**Modular snake robot for looking into rubble and pipes**

**Who and why**
- Search teams must see into collapsed buildings, ducts and tunnels too small for a person. A trailing cable snags, so the robot works untethered and sends live pictures.

**Size and mass**
- Body passes a 100 mm round opening. A flexible aerial may fold on the way.
- Fits a 1.7 m vehicle locker, laid straight, aerial included.
- At most 3.5 kg.

**What it must do**
- Crawl on, whichever side lands down.
- Fold back on itself in a space 500 mm wide.
- Raise its own camera at least 200 mm above a flat floor.
- Carry 50 g of extra equipment at the head.
- Report the distance to an obstacle ahead, out to 1 m.
- Run 15 minutes on a charge.

**Fits with**
- Our 1.2 GHz video receiver.
- Our chargers: 16.8 V, 1 A, 5.5 × 2.1 mm plug, battery left in place.

**Safety**
- Stops moving within 1 s of losing its radio command.
- A person beside it can cut drive power even if its processor has failed.

**Environment**
- Dry dust and grit. No protection against water is asked.

**Service**
- A faulty section is exchanged with hand tools in 30 minutes.

**Volume, cost and maker**
- Ten robots a year.
- At most €6,000 each for bought parts and outside work.
- Built by a robotics laboratory with a small workshop. Tooling is paid for only where a piece is needed a thousand times a year or more.

## Design

**Moving with any side down**

A driven track on every link would grip well, but it adds a second motor to each link. I use free wheels instead: they roll along the body and resist sideways slip, so a bending wave running toward the tail pushes the robot forward. A bare skin would slip both ways.

Wheels only underneath fail once the robot rolls over. Each link therefore gets a collar with eight wheels, 45° apart.

**How many joints, and which way they bend**

A two-axis joint needs a second kind of yoke. Single-axis joints that yaw and pitch in turn give the same motion from one repeated design. Axes are 92 mm apart, so yaw axes are 184 mm apart.

A wave four yaw joints long measures 736 mm. Seven yaw joints span 1,104 mm, one and a half waves. With seven pitch joints between them the robot is 1,500 mm from lens to tail, or 1,533 mm over the aerial. Another yaw-pitch pair would make 1,717 mm, too long for the locker.

The 500 mm space sets the travel. With ±45°, a half turn takes four yaw joints and is 531 mm wide over the wheels. With ±80°, turns of 80°, 80° and 20° need 331 mm. At 80° a wheel still clears the next collar by nearly 5 mm; just past 85° they touch, so the controller is to stop at 80°.

**Lifting the neck within the servo's torque**

€6,000 over fourteen joints leaves, before head and tail are paid, about €430 for each joint and its link. That rules out a separate motor, reducer, encoder and drive at every joint. I buy a complete bus servo, 50.6 × 35.6 × 35.5 mm, with 193:1 gearing. It gives 1.0 N m lasting and 3.0 N m at stall.

The neck is the head and three links, about 0.74 kg. Stretched out, its centre lies about 195 mm from J4: 1.4 N m, plus 0.2 N m for 50 g at the lens. That exceeds the lasting torque, so the neck rises curled. I estimate 0.95 N m for this, to be tested.

With J4 73° up and J2 65° down, the lens stands at 43.5 + 184 sin 73° + 263 sin 8° = 256 mm.

**A joint held on both sides**

With the servo's horn alone, every cross load would tip the servo's output bearing. A U bracket embraces the servo instead: one arm on the horn, the other on a 5 × 10 × 4 mm flanged bearing. A 3.0 N m moment across the axis becomes 3.0 / 0.048 = 62 N at each arm.

The bracket is 2 mm aluminium 5052, laser-cut and bent. Both seats are drilled and reamed in line afterwards, because bending alone would not align them. A turned aluminium hub centres the horn arm. Eight M2 screws at about 500 N each, on an 8 mm radius with friction of 0.15, hold 4.8 N m against 3.0 at stall. The bearing's outer ring slides in its arm, so only the horn locates the bracket along the axis.

The servo sits in a 1.5 mm sheet cradle. A shim chosen from 0.2 to 0.8 mm takes up its play.

**From servo to 87 mm**

The bracket is 50 mm over its arms and 28 mm wide. Its corners need a radius of 29.5 mm, which passes the collar's 62 mm rear opening. The collar is 68 mm across. Wheels of 15 mm on a 72 mm circle bring the body to 87 mm.

When the robot rests on two wheels, lugs reaching 4.5 mm beyond the pin's axis would clear a flat floor by only 1 mm. Mine reach 2.75 mm, which leaves 1.5 mm of nylon over the pin. The tyres then touch 41.1 mm below the spine and the lugs end at 38.5 mm, so 2.6 mm is clear.

At 140 a year, collars don't earn a mould. They are printed in PA12 powder, which also forms the lugs, pocket and cable port in one piece. Pin holes are reamed afterwards.

Nylon creeps under a tight screw. Four metal spacers therefore pass through the collar's web, and the M3 link screws clamp cradle, spacers and bracket metal on metal. At the tail, where no bracket follows, they hold in brass inserts.

Wheels number 1,120 a year, so they do earn simple moulds: an acetal hub that runs on a stainless pin, with a TPU tyre moulded over it.

**Power and data past a moving axis**

Outside loops would catch on rubble. One 4.6 mm high-flex cable crosses directly over each axis on the bearing side, where the arm is set 2 mm closer to the spine to make room. It enters through a window in that arm. A straight joint needs about 75 mm of cable and a bend needs less, so 80 mm is fitted; the tail's deeper socket takes 3 mm more.

Each cable is held on a link board by a screwed saddle and soldered just beyond it. Its other end plugs into the next collar, or the tail, with a latching hood. If all servos stall, the battery gives 14 × 1.5 = 21 A for a moment. Thirteen servos hang on link boards and the last on the controller board, each behind its own 1.5 A resettable fuse. Without one, a short at the last servo could burn its thin lead beside the battery.

**Head and tail**

The head is a printed PA12 box, 58 × 54 mm, that takes a cradle's place in the first collar. Its nose holds the camera and an ultrasonic sensor with a range of 1.2 m. The 1.2 GHz transmitter feeds a whip.

The charger's 16.8 V suits a four-cell pack. At 14.8 V and 1.3 Ah it holds 19.2 Wh. Fifteen minutes at 60 W takes 15 Wh.

The tail has no wheels. J14 carries it clear of the floor: 0.34 kg at about 75 mm is 0.25 N m. On its side J13 does, at up to about 0.6 N m.

Two transistors in series feed the trunk. The processor opens one, and the tail's rocker switch opens the other without the processor. The rocker lies in a well 6 mm deep, where no wall can knock it.

**Building and parting the chain**

Each body link is built on the bench: spacers and wheels into the collar, bracket from behind, cradle and servo from the front, then the board. The hooded plug goes out through the arm's window while the bracket is loose, since the collar later covers most of that window.

Joining starts at the tail. Each bracket slides over its servo and drops onto the hub. Horn screws, stub, bearing and idler screw follow, then the plug. One plug and nine screws part a joint; a link between two others needs two plugs and eighteen screws.

**Check against the brief**

- 100 mm opening: met by the body, at 87 mm. The whip reaches 77 mm above the spine, so its folding is to be tested.
- 1.7 m locker: met, 1,533 mm.
- 3.5 kg: estimated at 2.7 kg, or 2.9 kg by adding up the link masses used here; to be weighed.
- Any side down: to be tested. Resting on two wheels, the wheel lugs clear a flat floor by 2.6 mm and may still catch on rough ground.
- 500 mm fold: the folded shape fits, at 331 mm; crawling into it is to be tested.
- Camera at 200 mm with 50 g: the geometry gives 256 mm. The lift is to be tested, with only 5% torque in hand; above 1.0 N m, J4 needs a stronger servo. The model has no mount for the 50 g yet; the head's lid needs one.
- Obstacle distance: the sensor's range covers 1 m; to be tested in dust.
- Live pictures: not shown in the dark. The head needs a lamp, which isn't drawn yet.
- 15 minutes: not shown. With a fifth left in the pack to spare its cells, 19.2 Wh give 15.4 against an estimated 15. The draw must be measured; above 60 W a larger pack is needed.
- Receiver and charger: matched by the 1.2 GHz transmitter, the four-cell pack and the 5.5 × 2.1 mm socket in the tail. Reception is to be tested, and so is the charge, because a diode in its line takes a little of the 16.8 V; if that is too much, a transistor must replace it.
- Radio loss: the controller is to halt after 0.5 s; to be tested. Straight on a slope it could still roll, so the halt must first bend the body.
- Hand cut-off: the switch has its own transistor for it; to be tested with the processor disabled.
- Dust: to be tested. Bearings are shielded, but joints and wheels are open.
- 30-minute exchange: to be tested.
- €6,000: not costed; parts and outside work must be priced before release. Complete servos, one repeated joint and printed housings serve it.
- Tooling: met for moulds, which only the wheel's hub and tyre have. The drilling jigs for collar, bracket and horn hub are not costed. At 140 a year these pieces earn no paid tooling, so the workshop must make the jigs itself.

Three more weaknesses stay open. There are no brakes, so the neck sinks when power is cut; J2 and J4 need them, unless the buyer agrees to the drop. No joint can hold half the robot in the air: the part behind J8, 1.42 kg at about 360 mm, asks 5 N m. The buyer has yet to say whether it must bridge gaps, which takes stronger servos. The lens stands 5 mm proud of the nose and takes the first knock, so it needs a guard rim.

design.py (build123d, millimetres) builds the pieces and their assembly, and ends with product, the parts list, where each made piece names the folder of its shop programs. Its other words: bodies: what moves as one, the first standing still; joins: how the copies of a body hold; joints: a tree, each at 0 in the pose drawn; rolls: how it runs on the floor; cables: drawn only; order: each copy with the way it comes from, and how far; show: about six seconds of the product at work; along: threaded on before the wire is fixed; yearly: how many are made in a year; spec: the ratings, loads, sizes and flows of such a product; drives: what moves each axis; tools: tool points with their payload. Part 1 of 2:

FILE: design.py
"""Modular snake robot: 14 servo joints, yaw and pitch in turn, 14 wheeled collars, a camera head and a battery tail."""
import math

from build123d import *


# ---------------------------------------------------------------- chain
LINKS = 14  # link 1 carries the head; joint k lies behind link k; odd joints yaw, even joints pitch
ROOT = 7  # the link that lies along x at the origin
AHEAD, BEHIND = 56, 36  # from a collar's wheels to the axis in front and to the axis behind
TRAVEL = 80  # each way from straight
POSE = {1: 52, 2: 65, 3: 0, 4: -73, 5: -72, 6: 0, 7: 27, 8: 0, 9: 29, 10: 0, 11: 40, 12: 0, 13: 45, 14: 5}  # left and down are positive

# ---------------------------------------------------------------- collar and wheels (z forward)
COLLAR_D, COLLAR_W, COLLAR_EDGE, WALL = 68, 36, 1.5, 2
FACE = COLLAR_W / 2
MOUTH_D, MOUTH_FLATS, MOUTH_R = 62, 39, 6  # rear opening for the bracket and the board
MOUTH_NOTCH = (18, 55, 2)  # passes the board's two tongues
DRAIN_D, DRAIN_AT = 2.5, -11  # four small holes in the rim, midway between wheels
WHEELS, WHEEL_R = 8, 36
WHEEL_D, WHEEL_W, WHEEL_BORE, WHEEL_EDGE, WHEEL_CROWN = 15, 7, 2.7, 1, 0.15
WHEEL_HUB_D, WHEEL_RIB, THRUST_D, THRUST_H = 8.4, (10.4, 2), 4.4, 0.4  # acetal hub: its rib keys the tyre, its bosses keep the tyre off the lugs
RIB_ROOT, THRUST_ROOT = 0.6, 0.3
LUG_R, LUG_FOOT, LUG_GAP, WINDOW_R = 2.75, 13, 8.4, 1.2  # low lugs: with the robot on two wheels they clear the floor by 2.6
PIN_D, PIN_L = 2.5, 14  # in a reamed hole of its own size
KNURL_D, KNURL_L = 2.56, 2.7  # 2.7 over the crests, which bite into one lug; drawn at its mean diameter
FLOOR_TO_SPINE = WHEEL_R + WHEEL_D / 2
PLAY, RIB = 0.3, 1.5  # round printed seats; inner walls

# link face: the collar's web lies between cradle and bracket; four M3 on a 16 square round a hollow pilot
WEB_FRONT, WEB = 14, 2.5
WEB_BACK = WEB_FRONT - WEB
BOLTS, M3_CLEAR = 16, 3.4
LEAD_WINDOW, PILOT, PILOT_HOLE, PILOT_H = (13.6, 6, 0.8), (16, 8.4, 2), (16.4, 8.8, 2.2), 1.4
SPACER_D, SPACER_BORE, SPACER_SEAT = 5, 3.2, 4.95  # pressed through the web, so that the link screws clamp metal on metal
PORT_AT, PORT_W, PORT_SPAN, CATCH_ROOM = 23.5, 21.4, (19.5, 26.6), 25  # the trunk's plug goes in beside the idler-side leg; from the spine

# ---------------------------------------------------------------- servo (z along the output, x forward, its foot at -x)
# Its case has the size and gearing of the RX-28 class. The make is open: tapped case holes, a socket in the foot and an idler seat are asked of it
SERVO_L, SERVO_W, SERVO_H, SERVO_NOSE = 50.6, 35.6, 35.5, 12
SERVO_FOOT = SERVO_L - SERVO_NOSE
SERVO_HOLES_X, SERVO_HOLES_Y, SERVO_TAP = (-13, -30), 15, 6  # the case's holes that the cradle uses
HORN_D, HORN_TOP, HORN_BOSS, HORN_PCD, HORN_HOLES, M2_CLEAR = 22, 21, 8, 16, 8, 2.2
PORT = (12.4, 4.9, 5)  # the 4-pin bus socket in its foot
BACK_PILOT_D, BACK_PILOT_H, BACK_TAP = 6, 1, 8.5  # seat for the idler

# ---------------------------------------------------------------- sheet pieces
SHEET, THIN = 2, 1.5  # bracket; cradle and head plate. The inner bend radius is one thickness
HORN_ARM, IDLER_ARM = 26, 24  # the arms' outer faces from the spine; the idler arm is set in to leave the trunk room
ARM_W, ARM_R, ARM_STRAIGHT, ARM_REACH = 28, 12, 34, BEHIND + WEB_BACK
ARM_WINDOW, ARM_WINDOW_AT = (16, 25, 4), 21.5  # in the idler arm, for the trunk; from the axis
SEAT_D = 10.01  # 10 H7, both arms in line: the hub's spigot and the bearing's outer ring slide in by hand
STANDOFF_FLATS, STANDOFF_L = 5.5, 8  # nut of the link screw and post of the board
HEAD_PLATE = (25, 25, 3)  # spreads the link screws' load over the head's nylon
CRADLE_AXIS = AHEAD - WEB_FRONT  # from the cradle's outer face to the servo's axis
SHIM = 0.5  # the servo's play between the legs; it lies on the horn-side leg, and a shim chosen from 0.2 to 0.8 fills the gap
CRADLE_H, CRADLE_W = SERVO_H + SHIM + 2 * THIN, SERVO_W + 1 + 2 * THIN  # over the legs, over the lips
LEG_W, LEG_ROOT, LEG_L, HORN_ROOM, M25_CLEAR = SERVO_W, 31, 33.5, 25, 2.9
LEG_SLOT, LEG_SLOT_AT = (13, 6), 14.5
LIP_ROOT, LIP_L, WING_START = 30, 14.5, 4.5
POCKET, POCKET_R = (CRADLE_W + 1, CRADLE_H + 1), 4  # the cradle's room in collar and tail

# ---------------------------------------------------------------- horn hub and idler
HUB_T, SPIGOT_D = HORN_ARM - SHEET - HORN_TOP - SHIM / 2, 9.97
BEARING_BORE, BEARING_D, BEARING_W, BEARING_FLANGE_D, BEARING_FLANGE_T, BEARING_SPLIT = 5, 10, 4, 11.6, 0.8, 7  # MF105ZZ
BEARING_RACE, BALL_D = 8.7, 1.2
FLOAT = 0.4  # under the flange: the horn locates the bracket along the axis, and the outer ring floats
BEARING_OUT = IDLER_ARM + FLOAT + BEARING_FLANGE_T
STUB_D, STUB_SHOULDER_D, STUB_SHOULDER_H, STUB_BORE = 9, 6.2, 0.5, 3.2
STUB_L = BEARING_OUT - BEARING_W - (SERVO_H - SHIM) / 2
JOURNAL_D, JOURNAL_L, STUB_PILOT_D, STUB_PILOT_H = BEARING_BORE - 0.01, BEARING_W - 0.1, BACK_PILOT_D - 0.04, BACK_PILOT_H - 0.1
LEAD_IN = 0.3

# ---------------------------------------------------------------- boards and plugs
PCB, M2_BOARD_HOLE = 1.6, 2.4
LINK_PCB, LINK_PCB_CORNER, LINK_PCB_HOLE, LINK_PCB_TONGUES = (45, 37), 6, 3.2, (16, 53, 1)
LINK_PCB_WINDOW, LINK_PCB_WINDOW_Y = (5.5, 11, 1), 5.5  # passes the plug of the servo's lead
LINK_PCB_AT = WEB_BACK - SHEET - STANDOFF_L  # its underside, which carries the trunk's socket; the other parts face backward
LEAD_PORT, LEAD_BEND = 14.5, 4  # y of the servo lead's socket; the radius of a lead's bends
TRUNK_PADS = [(-17, -2.2, 1.8), (-17, 2.2, 1.8), (-21, -0.9, 0.7), (-21, 0.9, 0.7)]  # x, y and hole of plus, minus and the data pair
BUS_SOCKET, BUS_NOSE, BUS_GRIP = (5.5, 14.5, 12.4), (4.1, 13.1, 7), 9  # XT30 (2+2)
BUS_PINS = [(0, -4.5, 2), (0, 0.5, 2), (-1, 5, 0.8), (1, 5, 0.8)]  # across, along and hole of the same four
BUS_PIN_ROW, BUS_LEG, LEG_PLAY = 2, 2.6, 0.2  # from a right-angle socket's back; the legs' length, and their play in the holes
LEAD_SOCKET, LEAD_NOSE, LEAD_GRIP = (4.5, 9.9, 6), (3.3, 8.7, 4.5), 2.4  # JST PH, 4 pins
PLUG_PROUD, PLUG_TIGHT = 2, 0.02  # a plug's ribs grip its socket
TRUNK_D, CORE_D, LEAD_D = 4.6, 2, 1.2  # high-flex cable in a polyurethane sheath, 2 x 1.3 mm2 and a twisted pair; single wires of 1.3 and 0.2 mm2
# From hood to grip, give or take 2. The trunk crosses over the axis, so it is tightest in a straight joint, where it needs 75; a bend only slackens it
TRUNK_FREE, TAIL_TRUNK_FREE = 80, 83  # the tail's socket lies 3 deeper
GRIP, GRIP_HUMP, GRIP_SQUEEZE = (7, 23, 3), (9, 5.8), 0.4  # saddle that presses the sheath onto the link board
HOOD, HOOD_FROM, HOOD_END, HOOD_LEAN = (7.5, 16.5), 5, 17, 12  # on the trunk's plug; from the socket's mouth; the trunk leaves it leaning outward
HOOD_CHAMBER, HOOD_NECK = (5.1, 13.4), 3  # round the solder cups; round the sheath
LATCH, LATCH_ROOT, BARB, BARB_AT = (4.5, 1.2), 2, (0.9, 2.4), 1.8  # two arms; pinched together, they let go of the wall
CATCH_AT = FACE - WALL - LINK_PCB_AT - BUS_SOCKET[2]  # the wall's inner face, from the socket's mouth

# ---------------------------------------------------------------- head (x forward from link 1's wheels, z up)
HEAD_W, HEAD_H, HEAD_END, HEAD_BEVEL, HEAD_EDGE = 58, 54, 117, 5, 3
HEAD_BACK, HEAD_SEAM, HEAD_TAPER = 2.5, 110, 4
LIP_X, LIP_SIZE, LIP_PLAY = 74, (40, 1.3, 2), 0.3  # locates the lid on the base
NOSE_W, NOSE_H, NOSE_END, NOSE_R, NOSE_EDGE = 44, 40, 130, 11, 3
LENS_D, LENS_END, LENS_NOTCH = 14, 135, (2, 23)
WHIP = [(120, 19), (148, 47), (167, 77)]  # straight through the nose, then curving up
WHIP_D, WHIP_IN = 2.2, 5
VENT, VENT_PITCH, VENTS, VENTS_X = (20, 2), 4.5, 4, 36  # in the floor; the air leaves by the lens and the collar
POST_D, SEAT_H, SINK_D, SINK_H, INSERT_D, INSERT_L, INSERT_HOLE = 7.5, 6, 6.2, 2.5, 4, 5, 6.5  # lid screws from below
BOSS_D, TAPPING_HOLE, TAPPING_DEPTH = 5.5, 1.7, 6.5
HEAD_POSTS = [(x, y) for x in (48, 103) for y in (-22, 22)]
ROOF_SCREWS = (30, 100)  # on the centre line; they hold the tray
TRAY, TRAY_X, TRAY_H, TRAY_WINDOW = (83, 34, 3), 64.5, 7.5, (30, 22, 3)  # under the roof, for the board and the transmitter
TRAY_FACE = HEAD_H / 2 - WALL - TRAY_H
HEAD_PCB, HEAD_PCB_AT, HEAD_PCB_HOLES = (50, 34), (79.5, 0, TRAY_FACE), (43, 27)  # its parts face down
HEAD_SOCKETS = {"bus": (-14, 6), "video": (-5, 6), "sonar": (4, 6), "camera": (13, 6)}
CAMERA_PCB, CAMERA_HOLES, CAMERA_X = 27, 22, 113
VIDEO_PCB, VIDEO_HOLES, VIDEO_AT = 27, 20, (38, 0, TRAY_FACE)
SONAR_D, SONAR_L, SONAR_PCB, SONAR_SEAT = 5.3, 3, (8, 8, 1), 2  # behind the nose's wall
SONAR_PORT, SONAR_Z = 3, -12  # it looks ahead through the lower end of the lens's notch

# ---------------------------------------------------------------- tail (x forward, in the frame that a 15th collar would have)
TAIL_FRONT, TAIL_L, TAIL_W, TAIL_H, TAIL_EDGE, LID_T = 22, 99, 64, 45, 1.5, 2
TAIL_END = TAIL_FRONT - TAIL_L
SWITCH_AT, SWITCH_BODY, SWITCH_CATCH = (-66, -5), (19, 12.7, 11), 0.5
SWITCH_CUT = (19.2, 12.9)  # panel cut-out of a 21 x 15 rocker switch
SWITCH_WELL = (16, 22, 6)  # the rocker lies below the side's face, where no wall can knock it
JACK_AT, JACK_D, JACK_FLANGE, JACK_BOSS = (14.5, 11.8), 8, (10, 2), (13, 4)  # y, z; 5.5 x 2.1 charging socket, M8 x 1, flush in the end wall
LAMP_AT, LAMP_D = (-69, -25.5), 3
TAIL_POSTS = [(7.4, -24), (-43, 10.7)]
TAIL_BOSS_L, LID_RIM = 8.5, 1.2
BATTERY, BATTERY_AT, BAY_PLAY = (76, 35, 31), (-36, -12), 0.5  # the longest pack of its class; the pad holds a shorter one
PAD, PAD_CORNER, PAD_T = (56, 28), 3, 6  # soft closed-cell sponge
PAD_STEP, PAD_STEP_AT = (24, 14), (-20, -5)  # squeezes the pad on the line between the lid's two posts, so that the lid stays shut
TAIL_PCB, TAIL_PCB_X, GROOVE, GROOVE_PLAY = (66, 38), -22, 1.5, 0.45  # stands in grooves along the left wall
TAIL_PCB_Y = PORT_AT + BUS_SOCKET[0] / 2
# on the controller board: forward and up from its middle; the two bus sockets by their mouths, which both face forward
TRUNK_PORT, BATTERY_PORT = (TAIL_PCB[0] / 2, 0), (-18.5, 9)
TAIL_SOCKETS, AERIAL_PORT = {"servo": (17.7, -1.5), "panel": (-28, -9), "lamp": (12, 2)}, (-30.5, -0.8)

UP = (Align.CENTER, Align.CENTER, Align.MIN)
DOWN = (Align.CENTER, Align.CENTER, Align.MAX)
FORWARD = (Align.MIN, Align.CENTER, Align.CENTER)
BOLT_SPOTS = [(x * BOLTS / 2, y * BOLTS / 2) for x in (-1, 1) for y in (-1, 1)]
SERVO_SPOTS = [(x, y * SERVO_HOLES_Y) for x in SERVO_HOLES_X for y in (-1, 1)]
HORN_SPOTS = [(HORN_PCD / 2 * math.cos(2 * math.pi * k / HORN_HOLES), HORN_PCD / 2 * math.sin(2 * math.pi * k / HORN_HOLES)) for k in range(HORN_HOLES)]
GRIP_SPOTS, PCB_SPOTS = BOLT_SPOTS[:2], BOLT_SPOTS[2:]
BRACKET_W, BRACKET_MID = HORN_ARM + IDLER_ARM, (IDLER_ARM - HORN_ARM) / 2
BATTERY_TOP = -TAIL_H / 2 + WALL + BATTERY[2]
TAIL_RIM = TAIL_H / 2 - LID_T
PAD_FITTED = PAD_T * 2 / 3
FLIP = Rot(180, 0, 0)
# The bus sockets' mouths on their boards. A link board takes one, on the side of the idler in front of it
LINK_PORTS = [FLIP * Rot(0, 0, angle) * Pos(0, -PORT_AT, BUS_SOCKET[2]) * Rot(0, 0, -90) for angle in (0, 180)]
CONTROLLER_PORTS = [Pos(*at, PCB + BUS_SOCKET[0] / 2) * Rot(0, 90, 0) for at in (TRUNK_PORT, BATTERY_PORT)]
# Where a socket's legs begin, z along them, and their holes
UPRIGHT_LEGS = [(Pos(x, y, -BUS_SOCKET[2]) * FLIP, hole) for x, y, hole in BUS_PINS]
ANGLE_LEGS = [(Pos(BUS_SOCKET[0] / 2, y, BUS_PIN_ROW - BUS_SOCKET[2] + x) * Rot(0, 90, 0), hole) for x, y, hole in BUS_PINS]


def corners(x, y, at=(0, 0)):
    return [(at[0] + i * x / 2, at[1] + j * y / 2) for i in (-1, 1) for j in (-1, 1)]


def across(x):
    """The plane square to the spine at x, facing forward; its own x points left."""
    return Plane(origin=(x, 0, 0), x_dir=(0, 1, 0), z_dir=(1, 0, 0))


def link_face(bolt_d, window=PILOT_HOLE):
    """The holes of a link face."""
    with BuildSketch() as holes:
        RectangleRounded(*window)
        with Locations(BOLT_SPOTS):
            Circle(bolt_d / 2)
    return holes.sketch


def socket_holes(mouth, legs):
    """The x, y and diameter of the holes that a socket with its mouth there needs in its board."""
    return [(*tuple((mouth * leg).position)[:2], hole) for leg, hole in legs]


def port_opening(width):
    """For the trunk's plug, on the idler side of a link face."""
    with BuildSketch() as opening:
        with Locations((0, -sum(PORT_SPAN) / 2)):
            RectangleRounded(width, PORT_SPAN[1] - PORT_SPAN[0], 0.5)
    return opening.sketch


# ================================================================ link
def make_collar():
    outer = COLLAR_D / 2
    with BuildPart() as collar:
        Cylinder(outer, COLLAR_W)
        fillet(collar.edges().filter_by(GeomType.CIRCLE), COLLAR_EDGE)
        Cylinder(outer - WALL, COLLAR_W - 2 * WALL, mode=Mode.SUBTRACT)
        with BuildSketch(Plane.XY.offset(-FACE)) as mouth:
            Circle(MOUTH_D / 2)
            Rectangle(COLLAR_D, MOUTH_FLATS, mode=Mode.INTERSECT)
            fillet([v for v in mouth.vertices() if abs(v.Y) > 1], MOUTH_R)
            RectangleRounded(*MOUTH_NOTCH)
        extrude(amount=WALL, mode=Mode.SUBTRACT)
        # the cradle's pocket, whose floor is the web
        with BuildSketch(Plane.XY.offset(WEB_BACK)):
            RectangleRounded(POCKET[0] + 2 * RIB, POCKET[1] + 2 * RIB, POCKET_R + RIB)
        extrude(amount=FACE - WEB_BACK)
        with BuildSketch(Plane.XY.offset(WEB_FRONT)):
            RectangleRounded(*POCKET, POCKET_R)
        extrude(amount=FACE - WEB_FRONT, mode=Mode.SUBTRACT)
        with BuildSketch(Plane.XY.offset(WEB_BACK - PILOT_H)):
            RectangleRounded(*PILOT)
        extrude(amount=WEB + 2 * PILOT_H)
        chamfer([e for e in collar.edges() if abs(abs(e.center().Z - WEB_BACK - WEB / 2) - WEB / 2 - PILOT_H) < 0.01], LEAD_IN)
        extrude(Plane.XY.offset(FACE) * link_face(SPACER_SEAT, LEAD_WINDOW), amount=-FACE, mode=Mode.SUBTRACT)
        # port for the trunk's plug, whose barbs catch behind the front wall
        extrude(Plane.XY.offset(FACE) * port_opening(PORT_W), amount=-WALL, mode=Mode.SUBTRACT)
        extrude(Plane.XY.offset(FACE - WALL) * port_opening(CATCH_ROOM), amount=WEB_BACK + WALL - FACE, mode=Mode.SUBTRACT)
        with Locations([Rot(0, 0, middle + side * 180 / WHEELS) * Pos(outer, 0, DRAIN_AT) for middle in (90, 270) for side in (-1, 1)]):
            Cylinder(DRAIN_D / 2, 3 * WALL, rotation=(0, 90, 0), mode=Mode.SUBTRACT)
        # eight wheel stations: two lugs, a window between them, the pin's hole
        with BuildPart(mode=Mode.PRIVATE) as lugs:
            with BuildSketch(Plane.XZ):
                with BuildLine():
                    foot = outer - WALL + 0.4
                    crown = CenterArc((WHEEL_R, 0), LUG_R, -50, 100)
                    Polyline(crown @ 1, (foot, LUG_FOOT / 2), (foot, -LUG_FOOT / 2), crown @ 0)
                make_face()
            extrude(amount=PIN_L / 2, both=True)
        with PolarLocations(0, WHEELS):
            add(lugs.part)
        with BuildPart(mode=Mode.PRIVATE) as window:
            Box(WHEEL_D, LUG_GAP, WHEEL_D + 1)
            fillet(window.edges().filter_by(Axis.X), WINDOW_R)
        with PolarLocations(WHEEL_R, WHEELS):
            add(window.part, mode=Mode.SUBTRACT)
            Cylinder(PIN_D / 2, PIN_L, rotation=(90, 0, 0), mode=Mode.SUBTRACT)
    return collar.part


def wheel_hub_section():
    """x from the axis."""
    with BuildSketch() as section:
        for d, width in ((WHEEL_HUB_D, WHEEL_W), WHEEL_RIB, (THRUST_D, WHEEL_W + 2 * THRUST_H)):
            Rectangle(d / 2, width, align=(Align.MIN, Align.CENTER))
        Rectangle(WHEEL_BORE, WHEEL_D, mode=Mode.SUBTRACT)
        for d, width, radius in ((WHEEL_HUB_D, WHEEL_RIB[1], RIB_ROOT), (THRUST_D, WHEEL_W, THRUST_ROOT)):
            fillet([v for v in section.vertices() if math.dist((v.X, abs(v.Y)), (d / 2, width / 2)) < 0.01], radius)
        chamfer(section.vertices().group_by(Axis.X)[0], LEAD_IN)
    return section.sketch


def make_wheel_hub():
    """Runs on the pin, and bears on the lugs with a small boss at each end."""
    with BuildPart() as hub:
        revolve(Plane.XZ * wheel_hub_section(), Axis.Z)
    return hub.part


def make_wheel():
    """The tyre, moulded over the hub."""
    r, half = WHEEL_D / 2, WHEEL_W / 2
    with BuildPart() as wheel:
        with BuildSketch(Plane.XZ) as section:
            with BuildLine():
                Polyline((r - WHEEL_CROWN, half), (WHEEL_HUB_D / 2, half), (WHEEL_HUB_D / 2, -half), (r - WHEEL_CROWN, -half), (r, 0), close=True)
            make_face()
            fillet([v for v in section.vertices() if v.X > r - WHEEL_EDGE and abs(v.Y) > 1], WHEEL_EDGE)
            add(wheel_hub_section(), mode=Mode.SUBTRACT)
        revolve(axis=Axis.Z)
    return wheel.part


def make_trunk_grip():
    """Its feet seat on the link board with the sheath squeezed under it, which keeps the joint's flexing away from the solder."""
    with BuildPart() as grip:
        Box(*GRIP, align=UP)
        fillet(grip.edges().filter_by(Axis.Z), 2)
        Box(GRIP[0], *GRIP_HUMP, align=UP)
        fillet(grip.edges().group_by(Axis.Z)[-1].filter_by(Axis.X), 2)
        with BuildSketch(Plane.YZ):
            SlotOverall(2 * (TRUNK_D - GRIP_SQUEEZE), TRUNK_D, rotation=90)
        extrude(amount=GRIP[0], both=True, mode=Mode.SUBTRACT)
        chamfer([e for e in grip.edges() if abs(e.center().X) > GRIP[0] / 2 - 0.01 and abs(e.center().Y) < TRUNK_D / 2 + 0.01
                 and 0.01 < e.center().Z < TRUNK_D], 0.5)
        with Locations([(0, y) for _, y in GRIP_SPOTS]):
            Hole(M3_CLEAR / 2)
    return grip.part


def make_plug_hood():
    """Potted onto the trunk's plug and sheath: strain relief, finger grip and latch. The socket's mouth is at z = 0."""
    outside, tip = PORT_W / 2 - 0.2, BARB_AT - BARB[1]
    with BuildPart() as hood:
        with BuildSketch(Plane.XY.offset(HOOD_FROM)):
            RectangleRounded(*HOOD, 1)
        extrude(amount=HOOD_END - HOOD_FROM)
        with BuildSketch(Plane.YZ):
            Polygon((0, HOOD_END), (0, HOOD_END - LATCH_ROOT), (outside - LATCH[1], HOOD_END - LATCH_ROOT), (outside - LATCH[1], tip), (outside - 0.3, tip),
                    (outside + BARB[0], BARB_AT - 0.3), (outside + BARB[0], BARB_AT), (outside, BARB_AT), (outside, HOOD_END), align=None)
            mirror(about=Plane.YZ)
        extrude(amount=LATCH[0] / 2, both=True)
        with Locations((0, 0, HOOD_FROM)):
            Box(BUS_SOCKET[0] + 0.2, BUS_SOCKET[1] + 0.2, BUS_GRIP - HOOD_FROM, align=UP, mode=Mode.SUBTRACT)
            Box(*HOOD_CHAMBER, HOOD_END - HOOD_NECK - HOOD_FROM, align=UP, mode=Mode.SUBTRACT)
        with Locations((0, 0, HOOD_END - HOOD_NECK / 2)):
            Cylinder(TRUNK_D / 2 + 0.1, 2 * HOOD_NECK, rotation=(0, HOOD_LEAN, 0), mode=Mode.SUBTRACT)
    return hood.part


def channel(width, height, thickness):
    """Section of a sheet U with its base on y = 0 and its legs upward."""
    with BuildSketch() as section:
        RectangleRounded(width, 2 * height + 20, 2 * thickness, align=(Align.CENTER, Align.MIN))
        with Locations((0, thickness)):
            RectangleRounded(width - 2 * thickness, 2 * height + 20, thickness, align=(Align.CENTER, Align.MIN), mode=Mode.SUBTRACT)
        Rectangle(width, height, align=(Align.CENTER, Align.MIN), mode=Mode.INTERSECT)
    return section.sketch


def arm_outline():
    """An arm of the joint bracket before its holes are drilled: x across, y from the base's outer face."""
    with BuildSketch() as arm:
        with BuildLine():
            drop = ARM_REACH - ARM_STRAIGHT
            lean = math.degrees(math.acos(ARM_R / math.hypot(ARM_W / 2, drop)) - math.atan2(drop, ARM_W / 2))
            tip = CenterArc((0, ARM_REACH), ARM_R, lean, 180 - 2 * lean)
            Polyline(tip @ 1, (-ARM_W / 2, ARM_STRAIGHT), (-ARM_W / 2, 0), (ARM_W / 2, 0), (ARM_W / 2, ARM_STRAIGHT), tip @ 0)
        make_face()
    return arm.sketch


def idler_arm_outline():
    with BuildSketch() as arm:
        add(arm_outline())
        with Locations((0, ARM_REACH - ARM_WINDOW_AT)):
            RectangleRounded(*ARM_WINDOW, mode=Mode.SUBTRACT)
    return arm.sketch


def make_joint_bracket():
    """Base on z = 0, arms along +z: the horn's at -x, the idler's at +x."""
    with BuildPart() as bracket:
        extrude(Plane.XZ * Pos(BRACKET_MID, 0) * channel(BRACKET_W, ARM_REACH + ARM_R + 1, SHEET), amount=ARM_W / 2, both=True)
        with BuildPart(mode=Mode.INTERSECT):
            extrude(Plane.YZ * arm_outline(), amount=HORN_ARM, dir=(-1, 0, 0))
            extrude(Plane.YZ * idler_arm_outline(), amount=IDLER_ARM, dir=(1, 0, 0))
        with Locations(Plane.YZ.offset(IDLER_ARM)):
            with Locations((0, ARM_REACH)):
                CounterSinkHole(SEAT_D / 2, SEAT_D / 2 + LEAD_IN, counter_sink_angle=90)
        with BuildSketch(Plane.YZ):
            with Locations([(y, ARM_REACH + z) for y, z in HORN_SPOTS]):
                Circle(M2_CLEAR / 2)
        extrude(amount=-HORN_ARM, mode=Mode.SUBTRACT)
        extrude(link_face(M3_CLEAR), amount=SHEET, mode=Mode.SUBTRACT)
    return bracket.part


def winged(root, width, length):
    """A flange that widens beyond its bend: x across, y from the base's outer face."""
    with BuildSketch() as flange:
        Rectangle(root, length, align=(Align.CENTER, Align.MIN))
        with Locations((0, WING_START)):
            RectangleRounded(width, length - WING_START, 1.5, align=(Align.CENTER, Align.MIN))
    return flange.sketch


def leg_holes():
    with BuildSketch() as holes:
        with Locations((0, CRADLE_AXIS)):
            Circle(HORN_ROOM / 2)
        with Locations((0, LEG_SLOT_AT)):
            SlotOverall(*LEG_SLOT, rotation=90)
        with Locations([(y, CRADLE_AXIS + x) for x, y in SERVO_SPOTS]):
            Circle(M25_CLEAR / 2)
    return holes.sketch


def leg_outline():
    with BuildSketch() as leg:
        add(winged(LEG_ROOT, LEG_W, LEG_L))
        add(leg_holes(), mode=Mode.SUBTRACT)
    return leg.sketch


def shim_outline():
    with BuildSketch() as shim:
        with Locations((0, WING_START)):
            RectangleRounded(LEG_W, LEG_L - WING_START, 1.5, align=(Align.CENTER, Align.MIN))
        add(leg_holes(), mode=Mode.SUBTRACT)
    return shim.sketch


def make_servo_shim():
    with BuildPart() as shim:
        extrude(shim_outline(), amount=SHIM)
    return shim.part


def lip_outline():
    return winged(LIP_ROOT, CRADLE_H, LIP_L)


def make_servo_cradle():
    """Base on z = 0; two legs take the servo and its shim between them, two lips guard its foot."""
    with BuildPart() as cradle:
        extrude(Plane.YZ * channel(CRADLE_H, LEG_L + 1, THIN), amount=LEG_W / 2, both=True)
        extrude(Plane.XZ * leg_outline(), amount=CRADLE_H / 2, both=True, mode=Mode.INTERSECT)
        with BuildPart():
            extrude(Plane.XZ * channel(CRADLE_W, LIP_L + 1, THIN), amount=CRADLE_H / 2, both=True)
            extrude(Plane.YZ * lip_outline(), amount=CRADLE_W / 2, both=True, mode=Mode.INTERSECT)
        extrude(link_face(M3_CLEAR), amount=THIN, mode=Mode.SUBTRACT)
    return cradle.part


def make_horn_hub():
    """Sits on the horn's boss and centres the bracket's arm."""
    with BuildPart() as hub:
        Cylinder(HORN_D / 2, HUB_T, align=UP)
        Cylinder(SPIGOT_D / 2, HUB_T + SHEET, align=UP)
        chamfer(hub.edges().filter_by(GeomType.CIRCLE).group_by(Axis.Z)[-1], LEAD_IN)
        Hole(HORN_BOSS / 2)
        chamfer(hub.edges().filter_by(GeomType.CIRCLE).group_by(Axis.Z)[0], LEAD_IN)
        with Locations(HORN_SPOTS):
            Hole(M2_CLEAR / 2)
    return hub.part


def make_idler_stub():
    """Stands on the servo's back at z = 0 and carries the bearing's inner ring."""
    with BuildPart() as stub:
        with Locations((0, 0, -STUB_PILOT_H)):
            Cylinder(STUB_PILOT_D / 2, STUB_PILOT_H, align=UP)
        Cylinder(STUB_D / 2, STUB_L - STUB_SHOULDER_H, align=UP)
        Cylinder(STUB_SHOULDER_D / 2, STUB_L, align=UP)
        Cylinder(JOURNAL_D / 2, STUB_L + JOURNAL_L, align=UP)
        ends = stub.edges().filter_by(GeomType.CIRCLE).group_by(Axis.Z)
        chamfer(ends[0] + ends[-1], LEAD_IN)
        Hole(STUB_BORE / 2)
    return stub.part


def make_link_board():
    with BuildPart() as board:
        with BuildSketch() as outline:
            with Locations((BRACKET_MID, 0)):
                Rectangle(*LINK_PCB)
            chamfer(outline.vertices(), LINK_PCB_CORNER)
            RectangleRounded(*LINK_PCB_TONGUES)
            fillet([v for v in outline.vertices() if abs(abs(v.X) - LINK_PCB_TONGUES[0] / 2) + abs(abs(v.Y) - LINK_PCB[1] / 2) < 0.01], LINK_PCB_TONGUES[2])
            with Locations((0, LINK_PCB_WINDOW_Y)):
                RectangleRounded(*LINK_PCB_WINDOW, mode=Mode.SUBTRACT)
            with Locations(BOLT_SPOTS):
                Circle(LINK_PCB_HOLE / 2, mode=Mode.SUBTRACT)
            for x, y, hole in [*TRUNK_PADS, *(hole for mouth in LINK_PORTS for hole in socket_holes(mouth, UPRIGHT_LEGS))]:
                with Locations((x, y)):
                    Circle(hole / 2, mode=Mode.SUBTRACT)
        extrude(amount=PCB)
    return board.part


# ================================================================ head
def head_skin(inset=0):
    """The head's outside, or with an inset the room inside it."""
    with BuildPart() as skin:
        with BuildSketch(across(FACE + (HEAD_BACK if inset else 0))):
            RectangleRounded(HEAD_W - 2 * inset, HEAD_H - 2 * inset, HEAD_EDGE - inset)
        extrude(amount=HEAD_END - HEAD_BEVEL - FACE - (HEAD_BACK + 0.8 if inset else 0))
        box_end = skin.faces().sort_by(Axis.X)[-1]
        with BuildSketch(across(HEAD_END - inset)) as front:
            RectangleRounded(HEAD_W - 2 * (HEAD_TAPER + inset), HEAD_H - 2 * (HEAD_TAPER + inset), HEAD_EDGE - inset)
        loft([box_end, front.sketch.face()], ruled=True)
        with BuildPart() as nose:
            with BuildSketch() as plan:
                with Locations((NOSE_END - inset, 0)):
                    Rectangle(NOSE_END - HEAD_END + HEAD_BEVEL, NOSE_W - 2 * inset, align=(Align.MAX, Align.CENTER))
                fillet(plan.vertices().group_by(Axis.X)[-1], NOSE_R - inset)
            extrude(amount=NOSE_H / 2 - inset, both=True)
            if not inset:
                fillet([e for e in nose.edges() if abs(e.center().Z) > 1 and e.center().X > HEAD_END - HEAD_BEVEL + 0.1], NOSE_EDGE)
    return skin.part


def head_base_zone():
    """What belongs to the head's base: the back wall, and the lower half up to the seam behind the nose."""
    with BuildPart() as zone:
        with BuildSketch(Plane.XZ):
            Polygon((0, -HEAD_H), (HEAD_SEAM, -HEAD_H), (HEAD_SEAM, 0), (FACE + HEAD_BACK, 0), (FACE + HEAD_BACK, HEAD_H), (0, HEAD_H), align=None)
        extrude(amount=HEAD_W, both=True)
    return zone.part


def make_head_base():
    floor = -HEAD_H / 2
    with BuildPart() as base:
        add(head_skin())
        add(head_skin(WALL), mode=Mode.SUBTRACT)
        add(head_base_zone(), mode=Mode.INTERSECT)
        # lips that locate the lid
        with Locations([(LIP_X, side * (HEAD_W / 2 - WALL)) for side in (-1, 1)]):
            Box(LIP_SIZE[0], 2 * (LIP_SIZE[1] + LIP_PLAY), LIP_SIZE[2], align=DOWN)
        with Locations([(LIP_X, side * (HEAD_W / 2 - WALL - LIP_PLAY - LIP_SIZE[1] / 2)) for side in (-1, 1)]):
            Box(*LIP_SIZE, align=UP)
        with Locations([(x, y, floor) for x, y in HEAD_POSTS]):
            Cylinder(SINK_D / 2 + RIB, SEAT_H, align=UP)
            Cylinder(SINK_D / 2, SINK_H, align=UP, mode=Mode.SUBTRACT)
            Cylinder(M3_CLEAR / 2, SEAT_H, align=UP, mode=Mode.SUBTRACT)
        with Locations((VENTS_X, 0, floor)):
            with GridLocations(VENT_PITCH, 0, VENTS, 1):
                Box(VENT[1], VENT[0], WALL, align=UP, mode=Mode.SUBTRACT)
        # a hollow spigot takes a cradle's place in the first collar
        with BuildSketch(across(WEB_FRONT)):
            RectangleRounded(CRADLE_H, CRADLE_W, POCKET_R)
        extrude(amount=FACE - WEB_FRONT)
        chamfer(base.edges().group_by(Axis.X)[0], 0.5)
        with BuildSketch(across(WEB_FRONT + WALL)):
            RectangleRounded(CRADLE_H - 10, CRADLE_W - 10, 3)
        extrude(amount=FACE + HEAD_BACK - WEB_FRONT - WALL, mode=Mode.SUBTRACT)
        extrude(across(WEB_FRONT) * Rot(0, 0, 90) * link_face(SPACER_D + PLAY), amount=WALL, mode=Mode.SUBTRACT)
    return base.part


def head_plate_outline():
    with BuildSketch() as outline:
        RectangleRounded(*HEAD_PLATE)
        add(link_face(M3_CLEAR), mode=Mode.SUBTRACT)
    return outline.sketch


def make_head_plate():
    with BuildPart() as plate:
        extrude(head_plate_outline(), amount=THIN)
    return plate.part


WHIP_WAY = (Vector(WHIP[1][0], 0, WHIP[1][1]) - Vector(WHIP[0][0], 0, WHIP[0][1])).normalized()
WHIP_FOOT = Vector(WHIP[0][0], 0, WHIP[0][1]) - WHIP_WAY * WHIP_IN


def make_head_lid():
    ceiling, seat = HEAD_H / 2 - WALL, -HEAD_H / 2 + SEAT_H
    with BuildPart() as lid:
        add(head_skin())
        add(head_skin(WALL), mode=Mode.SUBTRACT)
        add(head_base_zone(), mode=Mode.SUBTRACT)
        with Locations([(x, y, seat) for x, y in HEAD_POSTS]):
            Cylinder(POST_D / 2, ceiling - seat + 1, align=UP)
            Cylinder(INSERT_D / 2, INSERT_HOLE, align=UP, mode=Mode.SUBTRACT)
        with Locations([(x, 0, ceiling) for x in ROOF_SCREWS]):
            Cylinder(M3_CLEAR / 2, WALL, align=UP, mode=Mode.SUBTRACT)
        with Locations(across(CAMERA_X)):
            with Locations(corners(CAMERA_HOLES, CAMERA_HOLES)):
                Cylinder(BOSS_D / 2, NOSE_END - CAMERA_X - 1, align=UP)
                Cylinder(TAPPING_HOLE / 2, TAPPING_DEPTH, align=UP, mode=Mode.SUBTRACT)
        # seat for the range sensor's horn
        with BuildSketch(across(NOSE_END - WALL)):
            with Locations((0, SONAR_Z)):
                Circle(SONAR_D / 2 + RIB)
                Circle(SONAR_D / 2 + 0.1, mode=Mode.SUBTRACT)
        extrude(amount=-SONAR_SEAT)
        with BuildSketch(across(NOSE_END)):
            Circle(LENS_D / 2 + PLAY)
            SlotOverall(LENS_NOTCH[1], LENS_NOTCH[0], rotation=90)
            with Locations((0, SONAR_Z)):
                Circle(SONAR_PORT / 2)
        extrude(amount=-WALL, mode=Mode.SUBTRACT)
        # socket for the antenna's foot
        with BuildPart():
            with Locations(Plane(WHIP_FOOT, z_dir=WHIP_WAY)):
                Cylinder(WHIP_D / 2 + RIB, 2 * WHIP_IN, align=UP)
            add(head_skin(WALL / 2), mode=Mode.INTERSECT)
        with Locations(Plane(WHIP_FOOT, z_dir=WHIP_WAY)):
            Cylinder(WHIP_D / 2 + 0.1, 2 * WHIP_IN + 2, align=UP, mode=Mode.SUBTRACT)
    return lid.part


def make_head_tray():
    ceiling = HEAD_H / 2 - WALL
    with BuildPart() as tray:
        with BuildSketch(Plane.XY.offset(ceiling)):
            with Locations((TRAY_X, 0)):
                RectangleRounded(*TRAY)
            with Locations((HEAD_PCB_AT[0] - WALL, 0)):
                RectangleRounded(*TRAY_WINDOW, mode=Mode.SUBTRACT)
        extrude(amount=-RIB)
        with Locations([(x, y, TRAY_FACE) for x, y in (*corners(*HEAD_PCB_HOLES, HEAD_PCB_AT), *corners(VIDEO_HOLES, VIDEO_HOLES, VIDEO_AT))]):
            Cylinder(BOSS_D / 2, TRAY_H, align=UP)
            Cylinder(TAPPING_HOLE / 2, TAPPING_DEPTH, align=UP, mode=Mode.SUBTRACT)
        with Locations([(x, 0, ceiling) for x in ROOF_SCREWS]):
            Cylinder(POST_D / 2, INSERT_L + 0.5, align=DOWN)
            Hole(INSERT_D / 2)
    return tray.part


def make_head_board():
    with BuildPart() as board:
        with BuildSketch():
            RectangleRounded(*HEAD_PCB, 2)
            with Locations(corners(*HEAD_PCB_HOLES)):
                Circle(M2_BOARD_HOLE / 2, mode=Mode.SUBTRACT)
        extrude(amount=PCB)
    return board.part


# ================================================================ tail
def tail_plan(inset=0, front=TAIL_FRONT):
    with BuildSketch() as plan:
        with Locations(((front + TAIL_END) / 2, 0)):
            RectangleRounded(front - TAIL_END - 2 * inset, TAIL_W - 2 * inset, TAIL_EDGE)
    return plan.sketch


def make_tail_box():
    floor = -TAIL_H / 2 + WALL
    board_y, board_end = TAIL_PCB_Y + PCB / 2, TAIL_PCB_X - TAIL_PCB[0] / 2
    web = Plane(across(WEB_FRONT).location * Rot(0, 0, 90))
    with BuildPart() as box:
        extrude(Plane.XY.offset(-TAIL_H / 2) * tail_plan(), amount=TAIL_H - LID_T)
        fillet(box.edges().group_by(Axis.Z)[0], 1)
        extrude(Plane.XY.offset(floor) * tail_plan(WALL, WEB_BACK + WALL), amount=TAIL_H, mode=Mode.SUBTRACT)
        # hood round the cradle; the right cheek is hollow
        with Locations((WEB_FRONT, 0, floor)):
            Box(TAIL_L, POCKET[1], TAIL_H, align=(Align.MIN, Align.CENTER, Align.MIN), mode=Mode.SUBTRACT)
            with Locations((0, WALL - TAIL_W / 2, 0)):
                Box(TAIL_FRONT - WALL - WEB_FRONT, (TAIL_W - POCKET[1]) / 2 - 2 * WALL, TAIL_H, align=Align.MIN, mode=Mode.SUBTRACT)
        with Locations(web):
            with Locations(BOLT_SPOTS):
                Cylinder(POST_D / 2, TAIL_BOSS_L, align=DOWN)
        with BuildSketch(web):
            RectangleRounded(*PILOT)
        extrude(amount=PILOT_H)
        extrude(web * link_face(INSERT_D, LEAD_WINDOW), amount=TAIL_BOSS_L, both=True, mode=Mode.SUBTRACT)
        # port for the trunk's plug: a wall for its barbs, and before that a recess for the fingers
        catch = TAIL_PCB_X + TRUNK_PORT[0] + CATCH_AT
        extrude(web.offset(catch - WEB_FRONT) * port_opening(PORT_W), amount=WALL, mode=Mode.SUBTRACT)
        extrude(web.offset(catch - WEB_FRONT) * port_opening(CATCH_ROOM), amount=WEB_BACK - catch, mode=Mode.SUBTRACT)
        with Locations((catch + WALL, 0, floor)):
            Box(TAIL_L, TAIL_W / 2 - WALL, TAIL_H, align=Align.MIN, mode=Mode.SUBTRACT)
        # battery bay
        with BuildSketch(Plane.XY.offset(floor)):
            with Locations(BATTERY_AT):
                Rectangle(BATTERY[0] + 2 * (BAY_PLAY + RIB), BATTERY[1] + 2 * (BAY_PLAY + RIB))
                Rectangle(BATTERY[0] + 2 * BAY_PLAY, BATTERY[1] + 2 * BAY_PLAY, mode=Mode.SUBTRACT)
        extrude(amount=SEAT_H - WALL)
        # groove for the controller: a rail on the floor and a post at its rear end
        with Locations((board_end - 2, board_y, floor)):
            Box(WEB_BACK - board_end + 2, PCB + 4, -TAIL_PCB[1] / 2 + GROOVE - floor, align=(Align.MIN, Align.CENTER, Align.MIN))
            with Locations((0, -PCB / 2 - 2, 0)):
                Box(2 + GROOVE, TAIL_W / 2 - WALL - TAIL_PCB_Y + 2, TAIL_RIM - floor - 4, align=Align.MIN)
        with Locations((TAIL_PCB_X, board_y, -TAIL_PCB[1] / 2)):
            Box(TAIL_PCB[0] + 2 * PLAY, PCB + GROOVE_PLAY, TAIL_H, align=UP, mode=Mode.SUBTRACT)
        with Locations([(x, y, -TAIL_H / 2 + 1) for x, y in TAIL_POSTS]):
            Cylinder(SINK_D / 2 + RIB, SEAT_H - 1, align=UP)
        with Locations([(x, y, -TAIL_H / 2) for x, y in TAIL_POSTS]):
            Cylinder(SINK_D / 2, SINK_H, align=UP, mode=Mode.SUBTRACT)
            Cylinder(M3_CLEAR / 2, SEAT_H, align=UP, mode=Mode.SUBTRACT)
        # well for the switch
        with Locations(Plane((SWITCH_AT[0], TAIL_W / 2, SWITCH_AT[1]), x_dir=(1, 0, 0), z_dir=(0, -1, 0))):
            Box(SWITCH_WELL[0] + 2 * RIB, SWITCH_WELL[1] + 2 * RIB, SWITCH_WELL[2] + WALL, align=UP)
            Box(*SWITCH_WELL, align=UP, mode=Mode.SUBTRACT)
            Box(SWITCH_CUT[1], SWITCH_CUT[0], SWITCH_WELL[2] + WALL, align=UP, mode=Mode.SUBTRACT)
        # boss for the charging socket
        with Locations(across(TAIL_END)):
            with Locations(JACK_AT):
                Cylinder(JACK_BOSS[0] / 2, JACK_BOSS[1], align=UP)
                Cylinder(JACK_FLANGE[0] / 2 + PLAY, JACK_FLANGE[1], align=UP, mode=Mode.SUBTRACT)
                Cylinder((JACK_D + PLAY) / 2, JACK_BOSS[1], align=UP, mode=Mode.SUBTRACT)
    return box.part


def make_tail_lid():
    seat = -TAIL_H / 2 + SEAT_H
    with BuildPart() as lid:
        extrude(Plane.XY.offset(TAIL_RIM) * tail_plan(), amount=LID_T)
        fillet(lid.edges().group_by(Axis.Z)[-1], 1)
        extrude(Plane.XY.offset(TAIL_RIM) * tail_plan(WALL + PLAY, WEB_BACK + WALL), amount=-LID_RIM)
        extrude(Plane.XY.offset(TAIL_RIM) * tail_plan(WALL + PLAY + LID_RIM, WEB_BACK + WALL), amount=-LID_RIM, mode=Mode.SUBTRACT)
        with Locations([(x, y, seat) for x, y in TAIL_POSTS]):
            Cylinder(POST_D / 2, TAIL_H / 2 - seat - 1, align=UP)
            Cylinder(INSERT_D / 2, INSERT_HOLE, align=UP, mode=Mode.SUBTRACT)
        # platform for the battery's pad with its step, and the controller's upper groove
        with Locations((*BATTERY_AT, BATTERY_TOP + PAD_T)):
            Box(*PAD, TAIL_H / 2 - BATTERY_TOP - PAD_T - 1, align=UP)
            with GridLocations(PAD[0] / 3, PAD[1] / 2, 3, 2):
                Box(PAD[0] / 3 - 4, PAD[1] / 2 - 4, TAIL_H / 2 - WALL - BATTERY_TOP - PAD_T, align=UP, mode=Mode.SUBTRACT)
        with Locations((*PAD_STEP_AT, BATTERY_TOP + PAD_FITTED)):
            Box(*PAD_STEP, TAIL_H / 2 - BATTERY_TOP - PAD_FITTED - 1, align=UP)
        with Locations((TAIL_PCB_X, TAIL_PCB_Y + PCB / 2, TAIL_PCB[1] / 2 - GROOVE)):
            Box(TAIL_PCB[0] - 12, PCB + 4, TAIL_H / 2 - TAIL_PCB[1] / 2, align=UP)
        with Locations((TAIL_PCB_X, TAIL_PCB_Y + PCB / 2, 0)):
            Box(TAIL_PCB[0] + 2 * PLAY, PCB + GROOVE_PLAY, TAIL_PCB[1] + 2 * GROOVE_PLAY, mode=Mode.SUBTRACT)
        with Locations((*LAMP_AT, TAIL_H / 2)):
            Cylinder(LAMP_D / 2 + 0.1, WALL, align=DOWN, mode=Mode.SUBTRACT)
    return lid.part


def make_battery_pad():
    """Drawn at its free thickness; the lid's step squeezes it by a third onto the battery, and the rest of it only cushions."""
    with BuildPart() as pad:
        with BuildSketch():
            RectangleRounded(*PAD, PAD_CORNER)
        extrude(amount=PAD_T)
    return pad.part


def make_controller_board():
    with BuildPart() as board:
        with BuildSketch():
            RectangleRounded(*TAIL_PCB, 1)
            for x, y, hole in (hole for mouth in CONTROLLER_PORTS for hole in socket_holes(mouth, ANGLE_LEGS)):
                with Locations((x, y)):
                    Circle(hole / 2, mode=Mode.SUBTRACT)
        extrude(amount=PCB)
    return board.part


# ================================================================ bought parts
def make_servo_case():
    with BuildPart() as case:
        with BuildSketch() as plan:
            with Locations((-SERVO_FOOT, 0)):
                Rectangle(SERVO_L, SERVO_W, align=(Align.MIN, Align.CENTER))
            fillet(plan.vertices().group_by(Axis.X)[-1], 4)
        extrude(amount=SERVO_H / 2, both=True)
        chamfer(case.edges().group_by(Axis.Z)[0] + case.edges().group_by(Axis.Z)[-1], 0.6)
        with Locations([(x, y, z * (SERVO_H - SERVO_TAP) / 2) for x, y in SERVO_SPOTS for z in (-1, 1)]):
            Cylinder(1.25, SERVO_TAP, mode=Mode.SUBTRACT)
        with Locations(across(-SERVO_FOOT)):
            Box(*PORT, align=UP, mode=Mode.SUBTRACT)
        with Locations((0, 0, SERVO_H / 2)):
            Cylinder(HORN_D / 2 + 0.3, 0.5, align=DOWN, mode=Mode.SUBTRACT)
            Cylinder(6, 5, align=DOWN, mode=Mode.SUBTRACT)
        with Locations((0, 0, -SERVO_H / 2)):
            Cylinder(BACK_PILOT_D / 2, BACK_PILOT_H, align=UP, mode=Mode.SUBTRACT)
            Cylinder(1.5, BACK_TAP, align=UP, mode=Mode.SUBTRACT)
    return case.part


def make_servo_horn():
    with BuildPart() as horn:
        with Locations((0, 0, SERVO_H / 2)):
            Cylinder(5.97, 4.95, align=DOWN)
            Cylinder(HORN_D / 2, HORN_TOP - SERVO_H / 2, align=UP)
        with Locations((0, 0, HORN_TOP)):
            Cylinder(HORN_BOSS / 2 - 0.02, 2, align=UP)
            Cylinder(2.25, 4.5, align=UP)  # head of the horn's own centre screw
        with BuildSketch(Plane.XY.offset(HORN_TOP + 4.5)):
            RegularPolygon(1, 6, major_radius=False)
        extrude(amount=-1.5, mode=Mode.SUBTRACT)
        with Locations(HORN_SPOTS):
            Hole(1)
    return horn.part


def make_bearing_inner():
    """With its row of balls, drawn as one ring"""
    with BuildPart() as ring:
        Cylinder(BEARING_SPLIT / 2 - 0.05, BEARING_W, align=DOWN)
        with Locations((0, 0, -BEARING_W / 2)):
            Cylinder(BEARING_RACE / 2 - 0.02, BALL_D - 0.04)
        Hole(BEARING_BORE / 2)
    return ring.part


def make_bearing_outer():
    with BuildPart() as ring:
        Cylinder(BEARING_D / 2, BEARING_W, align=DOWN)
        chamfer(ring.edges().group_by(Axis.Z)[0], 0.15)
        Cylinder(BEARING_FLANGE_D / 2, BEARING_FLANGE_T, align=DOWN)
        Hole(BEARING_SPLIT / 2)
        with Locations((0, 0, -BEARING_W / 2)):
            Cylinder(BEARING_RACE / 2, BALL_D, mode=Mode.SUBTRACT)
    return ring.part


def make_screw(d, length, head_d, head_h, key, top_d, domed=False):
    """The heads of the small and the hidden screws are drawn with a bevel"""
    with BuildPart() as screw:
        with BuildSketch(Plane.XZ):
            with BuildLine():
                rim = head_h * (0.9 if top_d > 0.8 * head_d else 0.2 if domed else 0.4)
                Polyline((top_d / 2, head_h), (0, head_h), (0, -length), (d * 0.38, -length), (d / 2, d * 0.12 - length), (d / 2, 0), (head_d / 2, 0), (head_d / 2, rim))
                if domed:
                    RadiusArc((head_d / 2, rim), (top_d / 2, head_h), -head_d * 0.55)
                else:
                    Line((head_d / 2, rim), (top_d / 2, head_h))
            make_face()
        revolve(axis=Axis.Z)
        with BuildSketch(Plane.XY.offset(head_h)):
            RegularPolygon(key / 2, 6, major_radius=False)
        extrude(amount=-head_h * 0.6, mode=Mode.SUBTRACT)
    return screw.part


def make_m3_screw(length, domed=False):
    return make_screw(3, length, 5.7, 1.65, 2, 2.6, domed)


def make_tapping_screw():
    with BuildPart() as screw:
        Cylinder(2.1, 1.83, align=UP)
        fillet(screw.edges().group_by(Axis.Z)[-1], 0.7)
        Cylinder(1.1, 4.74, align=DOWN)
        with Locations((0, 0, -4.74)):
            Cone(0.2, 1.1, 1.76, align=DOWN)
    return screw.part


def make_insert():
    with BuildPart() as insert:
        Cylinder(INSERT_D / 2, INSERT_L, align=DOWN)
        Hole(1.5)
    return insert.part


def make_standoff():
    with BuildPart() as standoff:
        with BuildSketch():
            RegularPolygon(STANDOFF_FLATS / 2, 6, major_radius=False)
            Circle(1.5, mode=Mode.SUBTRACT)
        extrude(amount=STANDOFF_L)
    return standoff.part


def make_spacer(length):
    with BuildPart() as spacer:
        Cylinder(SPACER_D / 2, length, align=UP)
        chamfer(spacer.edges().filter_by(GeomType.CIRCLE), 0.15)
        Hole(SPACER_BORE / 2)
    return spacer.part


def make_wheel_pin():
    with BuildPart() as pin:
        Cylinder(PIN_D / 2, PIN_L, align=UP)
        with Locations((0, 0, PIN_L)):
            Cylinder(KNURL_D / 2, KNURL_L, align=DOWN)
        chamfer(pin.edges().filter_by(GeomType.CIRCLE).group_by(Axis.Z)[0], 0.25)
    return pin.part


def make_socket(size, nose, legs=()):
    """Mouth at z = 0, facing +z; two bevelled corners of the mouth are the key."""
    with BuildPart() as socket:
        Box(*size, align=DOWN)
        extrude(keyed(nose), amount=-nose[2], mode=Mode.SUBTRACT)
        for root, hole in legs:
            with Locations(root):
                Cylinder((hole - LEG_PLAY) / 2, BUS_LEG, align=UP)
    return socket.part


def make_plug(size, nose, grip):
    with BuildPart() as plug:
        Box(size[0], size[1], grip, align=UP)
        chamfer(plug.edges().filter_by(Axis.Z), 0.5)
        extrude(keyed((nose[0] + PLUG_TIGHT, nose[1])), amount=-nose[2])
    return plug.part


def keyed(nose):
    with BuildSketch() as section:
        Rectangle(*nose[:2])
        chamfer(section.vertices().group_by(Axis.Y)[-1], 1)
    return section.sketch


def make_servo_plug():
    with BuildPart() as plug:
        Box(PORT[0], PORT[1] + PLUG_TIGHT, PORT[2], align=DOWN)
        Box(*PORT[:2], PLUG_PROUD, align=UP)
    return plug.part

def make_camera():
    """The front of its board at z = 0, the lens along +z."""
    with BuildPart() as camera:
        Box(CAMERA_PCB, CAMERA_PCB, PCB, align=DOWN)
        Box(15, 15, PCB + 3, align=DOWN)
        Box(15, 15, 8, align=UP)
        Cylinder(LENS_D / 2, LENS_END - CAMERA_X, align=UP)
        chamfer(camera.edges().group_by(Axis.Z)[-1], 0.8)
        with Locations((0, 0, LENS_END - CAMERA_X)):
            Cone(3.5, 5, 1, align=DOWN, mode=Mode.SUBTRACT)
        with Locations(corners(CAMERA_HOLES, CAMERA_HOLES)):
            Hole(M2_BOARD_HOLE / 2)
    return camera.part


def make_video_transmitter():
    with BuildPart() as unit:
        Box(VIDEO_PCB, VIDEO_PCB, PCB, align=DOWN)
        Box(VIDEO_PCB, 14, PCB + 3.5, align=DOWN)
        with Locations(corners(VIDEO_HOLES, VIDEO_HOLES)):
            Hole(M2_BOARD_HOLE / 2)
    return unit.part


def make_sonar():
    """The mouth of its horn at z = 0, facing +z."""
    with BuildPart() as unit:
        Cylinder(SONAR_D / 2, SONAR_L, align=DOWN)
        with Locations((0, 0, -SONAR_L)):
            Box(*SONAR_PCB, align=DOWN)
        Cone(0.35, SONAR_PORT / 2, SONAR_L - 1, align=DOWN, mode=Mode.SUBTRACT)
    return unit.part


def make_whip_antenna():
    with BuildPart() as whip:
        with BuildLine(Plane.XZ):
            straight = Line((WHIP_FOOT.X, WHIP_FOOT.Z), WHIP[1])
            TangentArc(WHIP[1], WHIP[2], tangent=straight % 1)
        with BuildSketch(Plane(WHIP_FOOT, z_dir=WHIP_WAY)):
            Circle(WHIP_D / 2)
        sweep()
    return whip.part


def make_battery():
    with BuildPart() as pack:
        Box(*BATTERY, align=UP)
        fillet(pack.edges().filter_by(Axis.X), 2.5)
    return pack.part


def make_main_switch():
    with BuildPart() as switch:
        Box(*SWITCH_BODY, align=DOWN)
        Box(21, 15, 2, align=UP)
        with Locations([(x, 0, -SWITCH_BODY[2]) for x in (-3.5, 3.5)]):
            Box(0.8, 4.8, 6.1, align=DOWN)
        with BuildSketch(Plane.XZ):
            Polygon((-8.3, 2), (8.3, 2), (8.3, 5.09), (0, 3.4), (-8.3, 3.08), align=None)
        extrude(amount=5, both=True)
        # spring catches behind the panel
        with BuildSketch(Plane.XZ):
            with Locations((0, -WALL - 0.05)):
                Trapezoid(SWITCH_BODY[0] + 2 * SWITCH_CATCH, 4, 80, rotation=180, align=(Align.CENTER, Align.MIN))
        extrude(amount=2.5, both=True)
    return switch.part


def make_charge_socket():
    with BuildPart() as jack:
        Cylinder(JACK_FLANGE[0] / 2, JACK_FLANGE[1], align=UP)
        Cylinder(JACK_D / 2, 8, align=DOWN)
        Cylinder(3.25, 13, align=DOWN)
        with Locations((0, 0, -9)):
            Cylinder(2.85, 11, align=UP, mode=Mode.SUBTRACT)
            Cylinder(1, 10, align=UP)
    return jack.part


def make_socket_nut():
    with BuildPart() as nut:
        with BuildSketch():
            RegularPolygon(13 / 2, 6, major_radius=False)
            Circle(JACK_D / 2, mode=Mode.SUBTRACT)
        extrude(amount=4)
    return nut.part


def make_power_lamp():
    with BuildPart() as lamp:
        Cylinder(LAMP_D / 2, 5.16, align=UP)
        fillet(lamp.edges().group_by(Axis.Z)[-1], 1.4)
        Cylinder(1.9, 1, align=UP)
        with Locations((-1.25, 0), (1.25, 0)):
            Box(0.5, 0.5, 4, align=DOWN)
    return lamp.part


# ================================================================ frames
def turn(k, angle):
    return Rot(0, 0, angle) if k % 2 else Rot(0, angle, 0)


def spine(pose):
    """Each link's frame: origin between its wheels, x forward, z to its back. The tail is the last."""
    frame = {ROOT: Pos(0, 0, FLOOR_TO_SPINE)}
    for k in range(ROOT - 1, 0, -1):
        frame[k] = frame[k + 1] * Pos(AHEAD, 0, 0) * turn(k, pose[k]) * Pos(BEHIND, 0, 0)
    for k in range(ROOT, LINKS + 1):
        frame[k + 1] = frame[k] * Pos(-BEHIND, 0, 0) * turn(k, -pose[k]) * Pos(-AHEAD, 0, 0)
    return frame


SPINE = spine(POSE)
ALL = range(1, LINKS + 1)
LAST = LINKS + 1
HEAD, TAIL = SPINE[1], SPINE[LAST]
JOINT_ROLL = {k: Rot(0 if k % 2 else 90, 0, 0) for k in range(LAST + 1)}  # horns lie on top, or on the right
# On joint k's axis, z to the horn: x along the link behind (SERVO) and the link in front (FORK)
SERVO = {k: SPINE[k + 1] * Pos(AHEAD, 0, 0) * JOINT_ROLL[k] for k in ALL}
FORK = {k: SPINE[k] * Pos(-BEHIND, 0, 0) * JOINT_ROLL[k] for k in ALL}
# On link k's wheels, z forward: y to the horn of the joint in front (FRONT), x to the idler of the joint behind (BACK)
FRONT = {k: SPINE[k] * JOINT_ROLL[k - 1] * across(0).location for k in SPINE}
BACK = {k: SPINE[k] * JOINT_ROLL[k] * across(0).location * Rot(0, 0, -90) for k in ALL}
WHEEL_AT = [Rot(0, 0, 360 / WHEELS * w) * Pos(WHEEL_R, 0, 0) * Rot(90, 0, 0) for w in range(WHEELS)]
BOARD = {k: BACK[k] * Pos(0, 0, LINK_PCB_AT) * FLIP for k in ALL}
SEATED = Pos(0, 0, SHIM / 2)  # the servo in its cradle
SERVO_PORT = {k: FRONT[k + 1] * Pos(0, SHIM / 2, AHEAD - SERVO_FOOT) * FLIP for k in ALL}
HEAD_BOARD = HEAD * Pos(HEAD_PCB_AT) * FLIP
CONTROLLER = TAIL * Pos(TAIL_PCB_X, TAIL_PCB_Y + PCB, 0) * Rot(90, 0, 0)
# Joint k's trunk is plugged into the link behind it; the last plug is the battery's
BUS_MOUTH = {k: BOARD[k + 1] * LINK_PORTS[(k + 1) % 2] for k in ALL[:-1]} | {LINKS + n: CONTROLLER * mouth for n, mouth in enumerate(CONTROLLER_PORTS)}
LINK_MOUTHS = [BOARD[k] * Pos(0, LEAD_PORT, PCB + LEAD_SOCKET[2]) * Rot(0, 0, 90) for k in ALL]
TAIL_MOUTHS = {name: CONTROLLER * Pos(*at, PCB + LEAD_SOCKET[2]) for name, at in TAIL_SOCKETS.items()}
HEAD_MOUTHS = {name: HEAD_BOARD * Pos(*at, PCB + LEAD_SOCKET[2]) for name, at in HEAD_SOCKETS.items()}
LEAD_MOUTHS = [*LINK_MOUTHS, *TAIL_MOUTHS.values(), *HEAD_MOUTHS.values()]
LID_SEATS = [HEAD * Pos(x, y, -HEAD_H / 2) * FLIP for x, y in HEAD_POSTS] + [TAIL * Pos(x, y, -TAIL_H / 2) * FLIP for x, y in TAIL_POSTS]
ROOF_SEATS = [HEAD * Pos(x, 0, HEAD_H / 2) for x in ROOF_SCREWS]
INSERT_SEATS = [*(seat * Pos(0, 0, -SEAT_H) for seat in LID_SEATS), *(FRONT[LAST] * Pos(x, y, WEB_FRONT) for x, y in BOLT_SPOTS),
                *(seat * Pos(0, 0, -WALL) for seat in ROOF_SEATS)]
TAPPING_SEATS = ([HEAD_BOARD * Pos(x, y, PCB) for x, y in corners(*HEAD_PCB_HOLES)]
                 + [HEAD * Pos(VIDEO_AT) * Pos(x, y, -PCB) * FLIP for x, y in corners(VIDEO_HOLES, VIDEO_HOLES)]
                 + [HEAD * across(CAMERA_X - PCB).location * Pos(x, y) * FLIP for x, y in corners(CAMERA_HOLES, CAMERA_HOLES)])

if __name__ == "__main__":
    collar, wheel, wheel_hub, wheel_pin = make_collar(), make_wheel(), make_wheel_hub(), make_wheel_pin()
    bracket, cradle, horn_hub, idler_stub = make_joint_bracket(), make_servo_cradle(), make_horn_hub(), make_idler_stub()
    servo_case, servo_horn, servo_plug = make_servo_case(), make_servo_horn(), make_servo_plug()
    bearing_inner, bearing_outer, link_board = make_bearing_inner(), make_bearing_outer(), make_link_board()
    standoff, insert, trunk_grip = make_standoff(), make_insert(), make_trunk_grip()
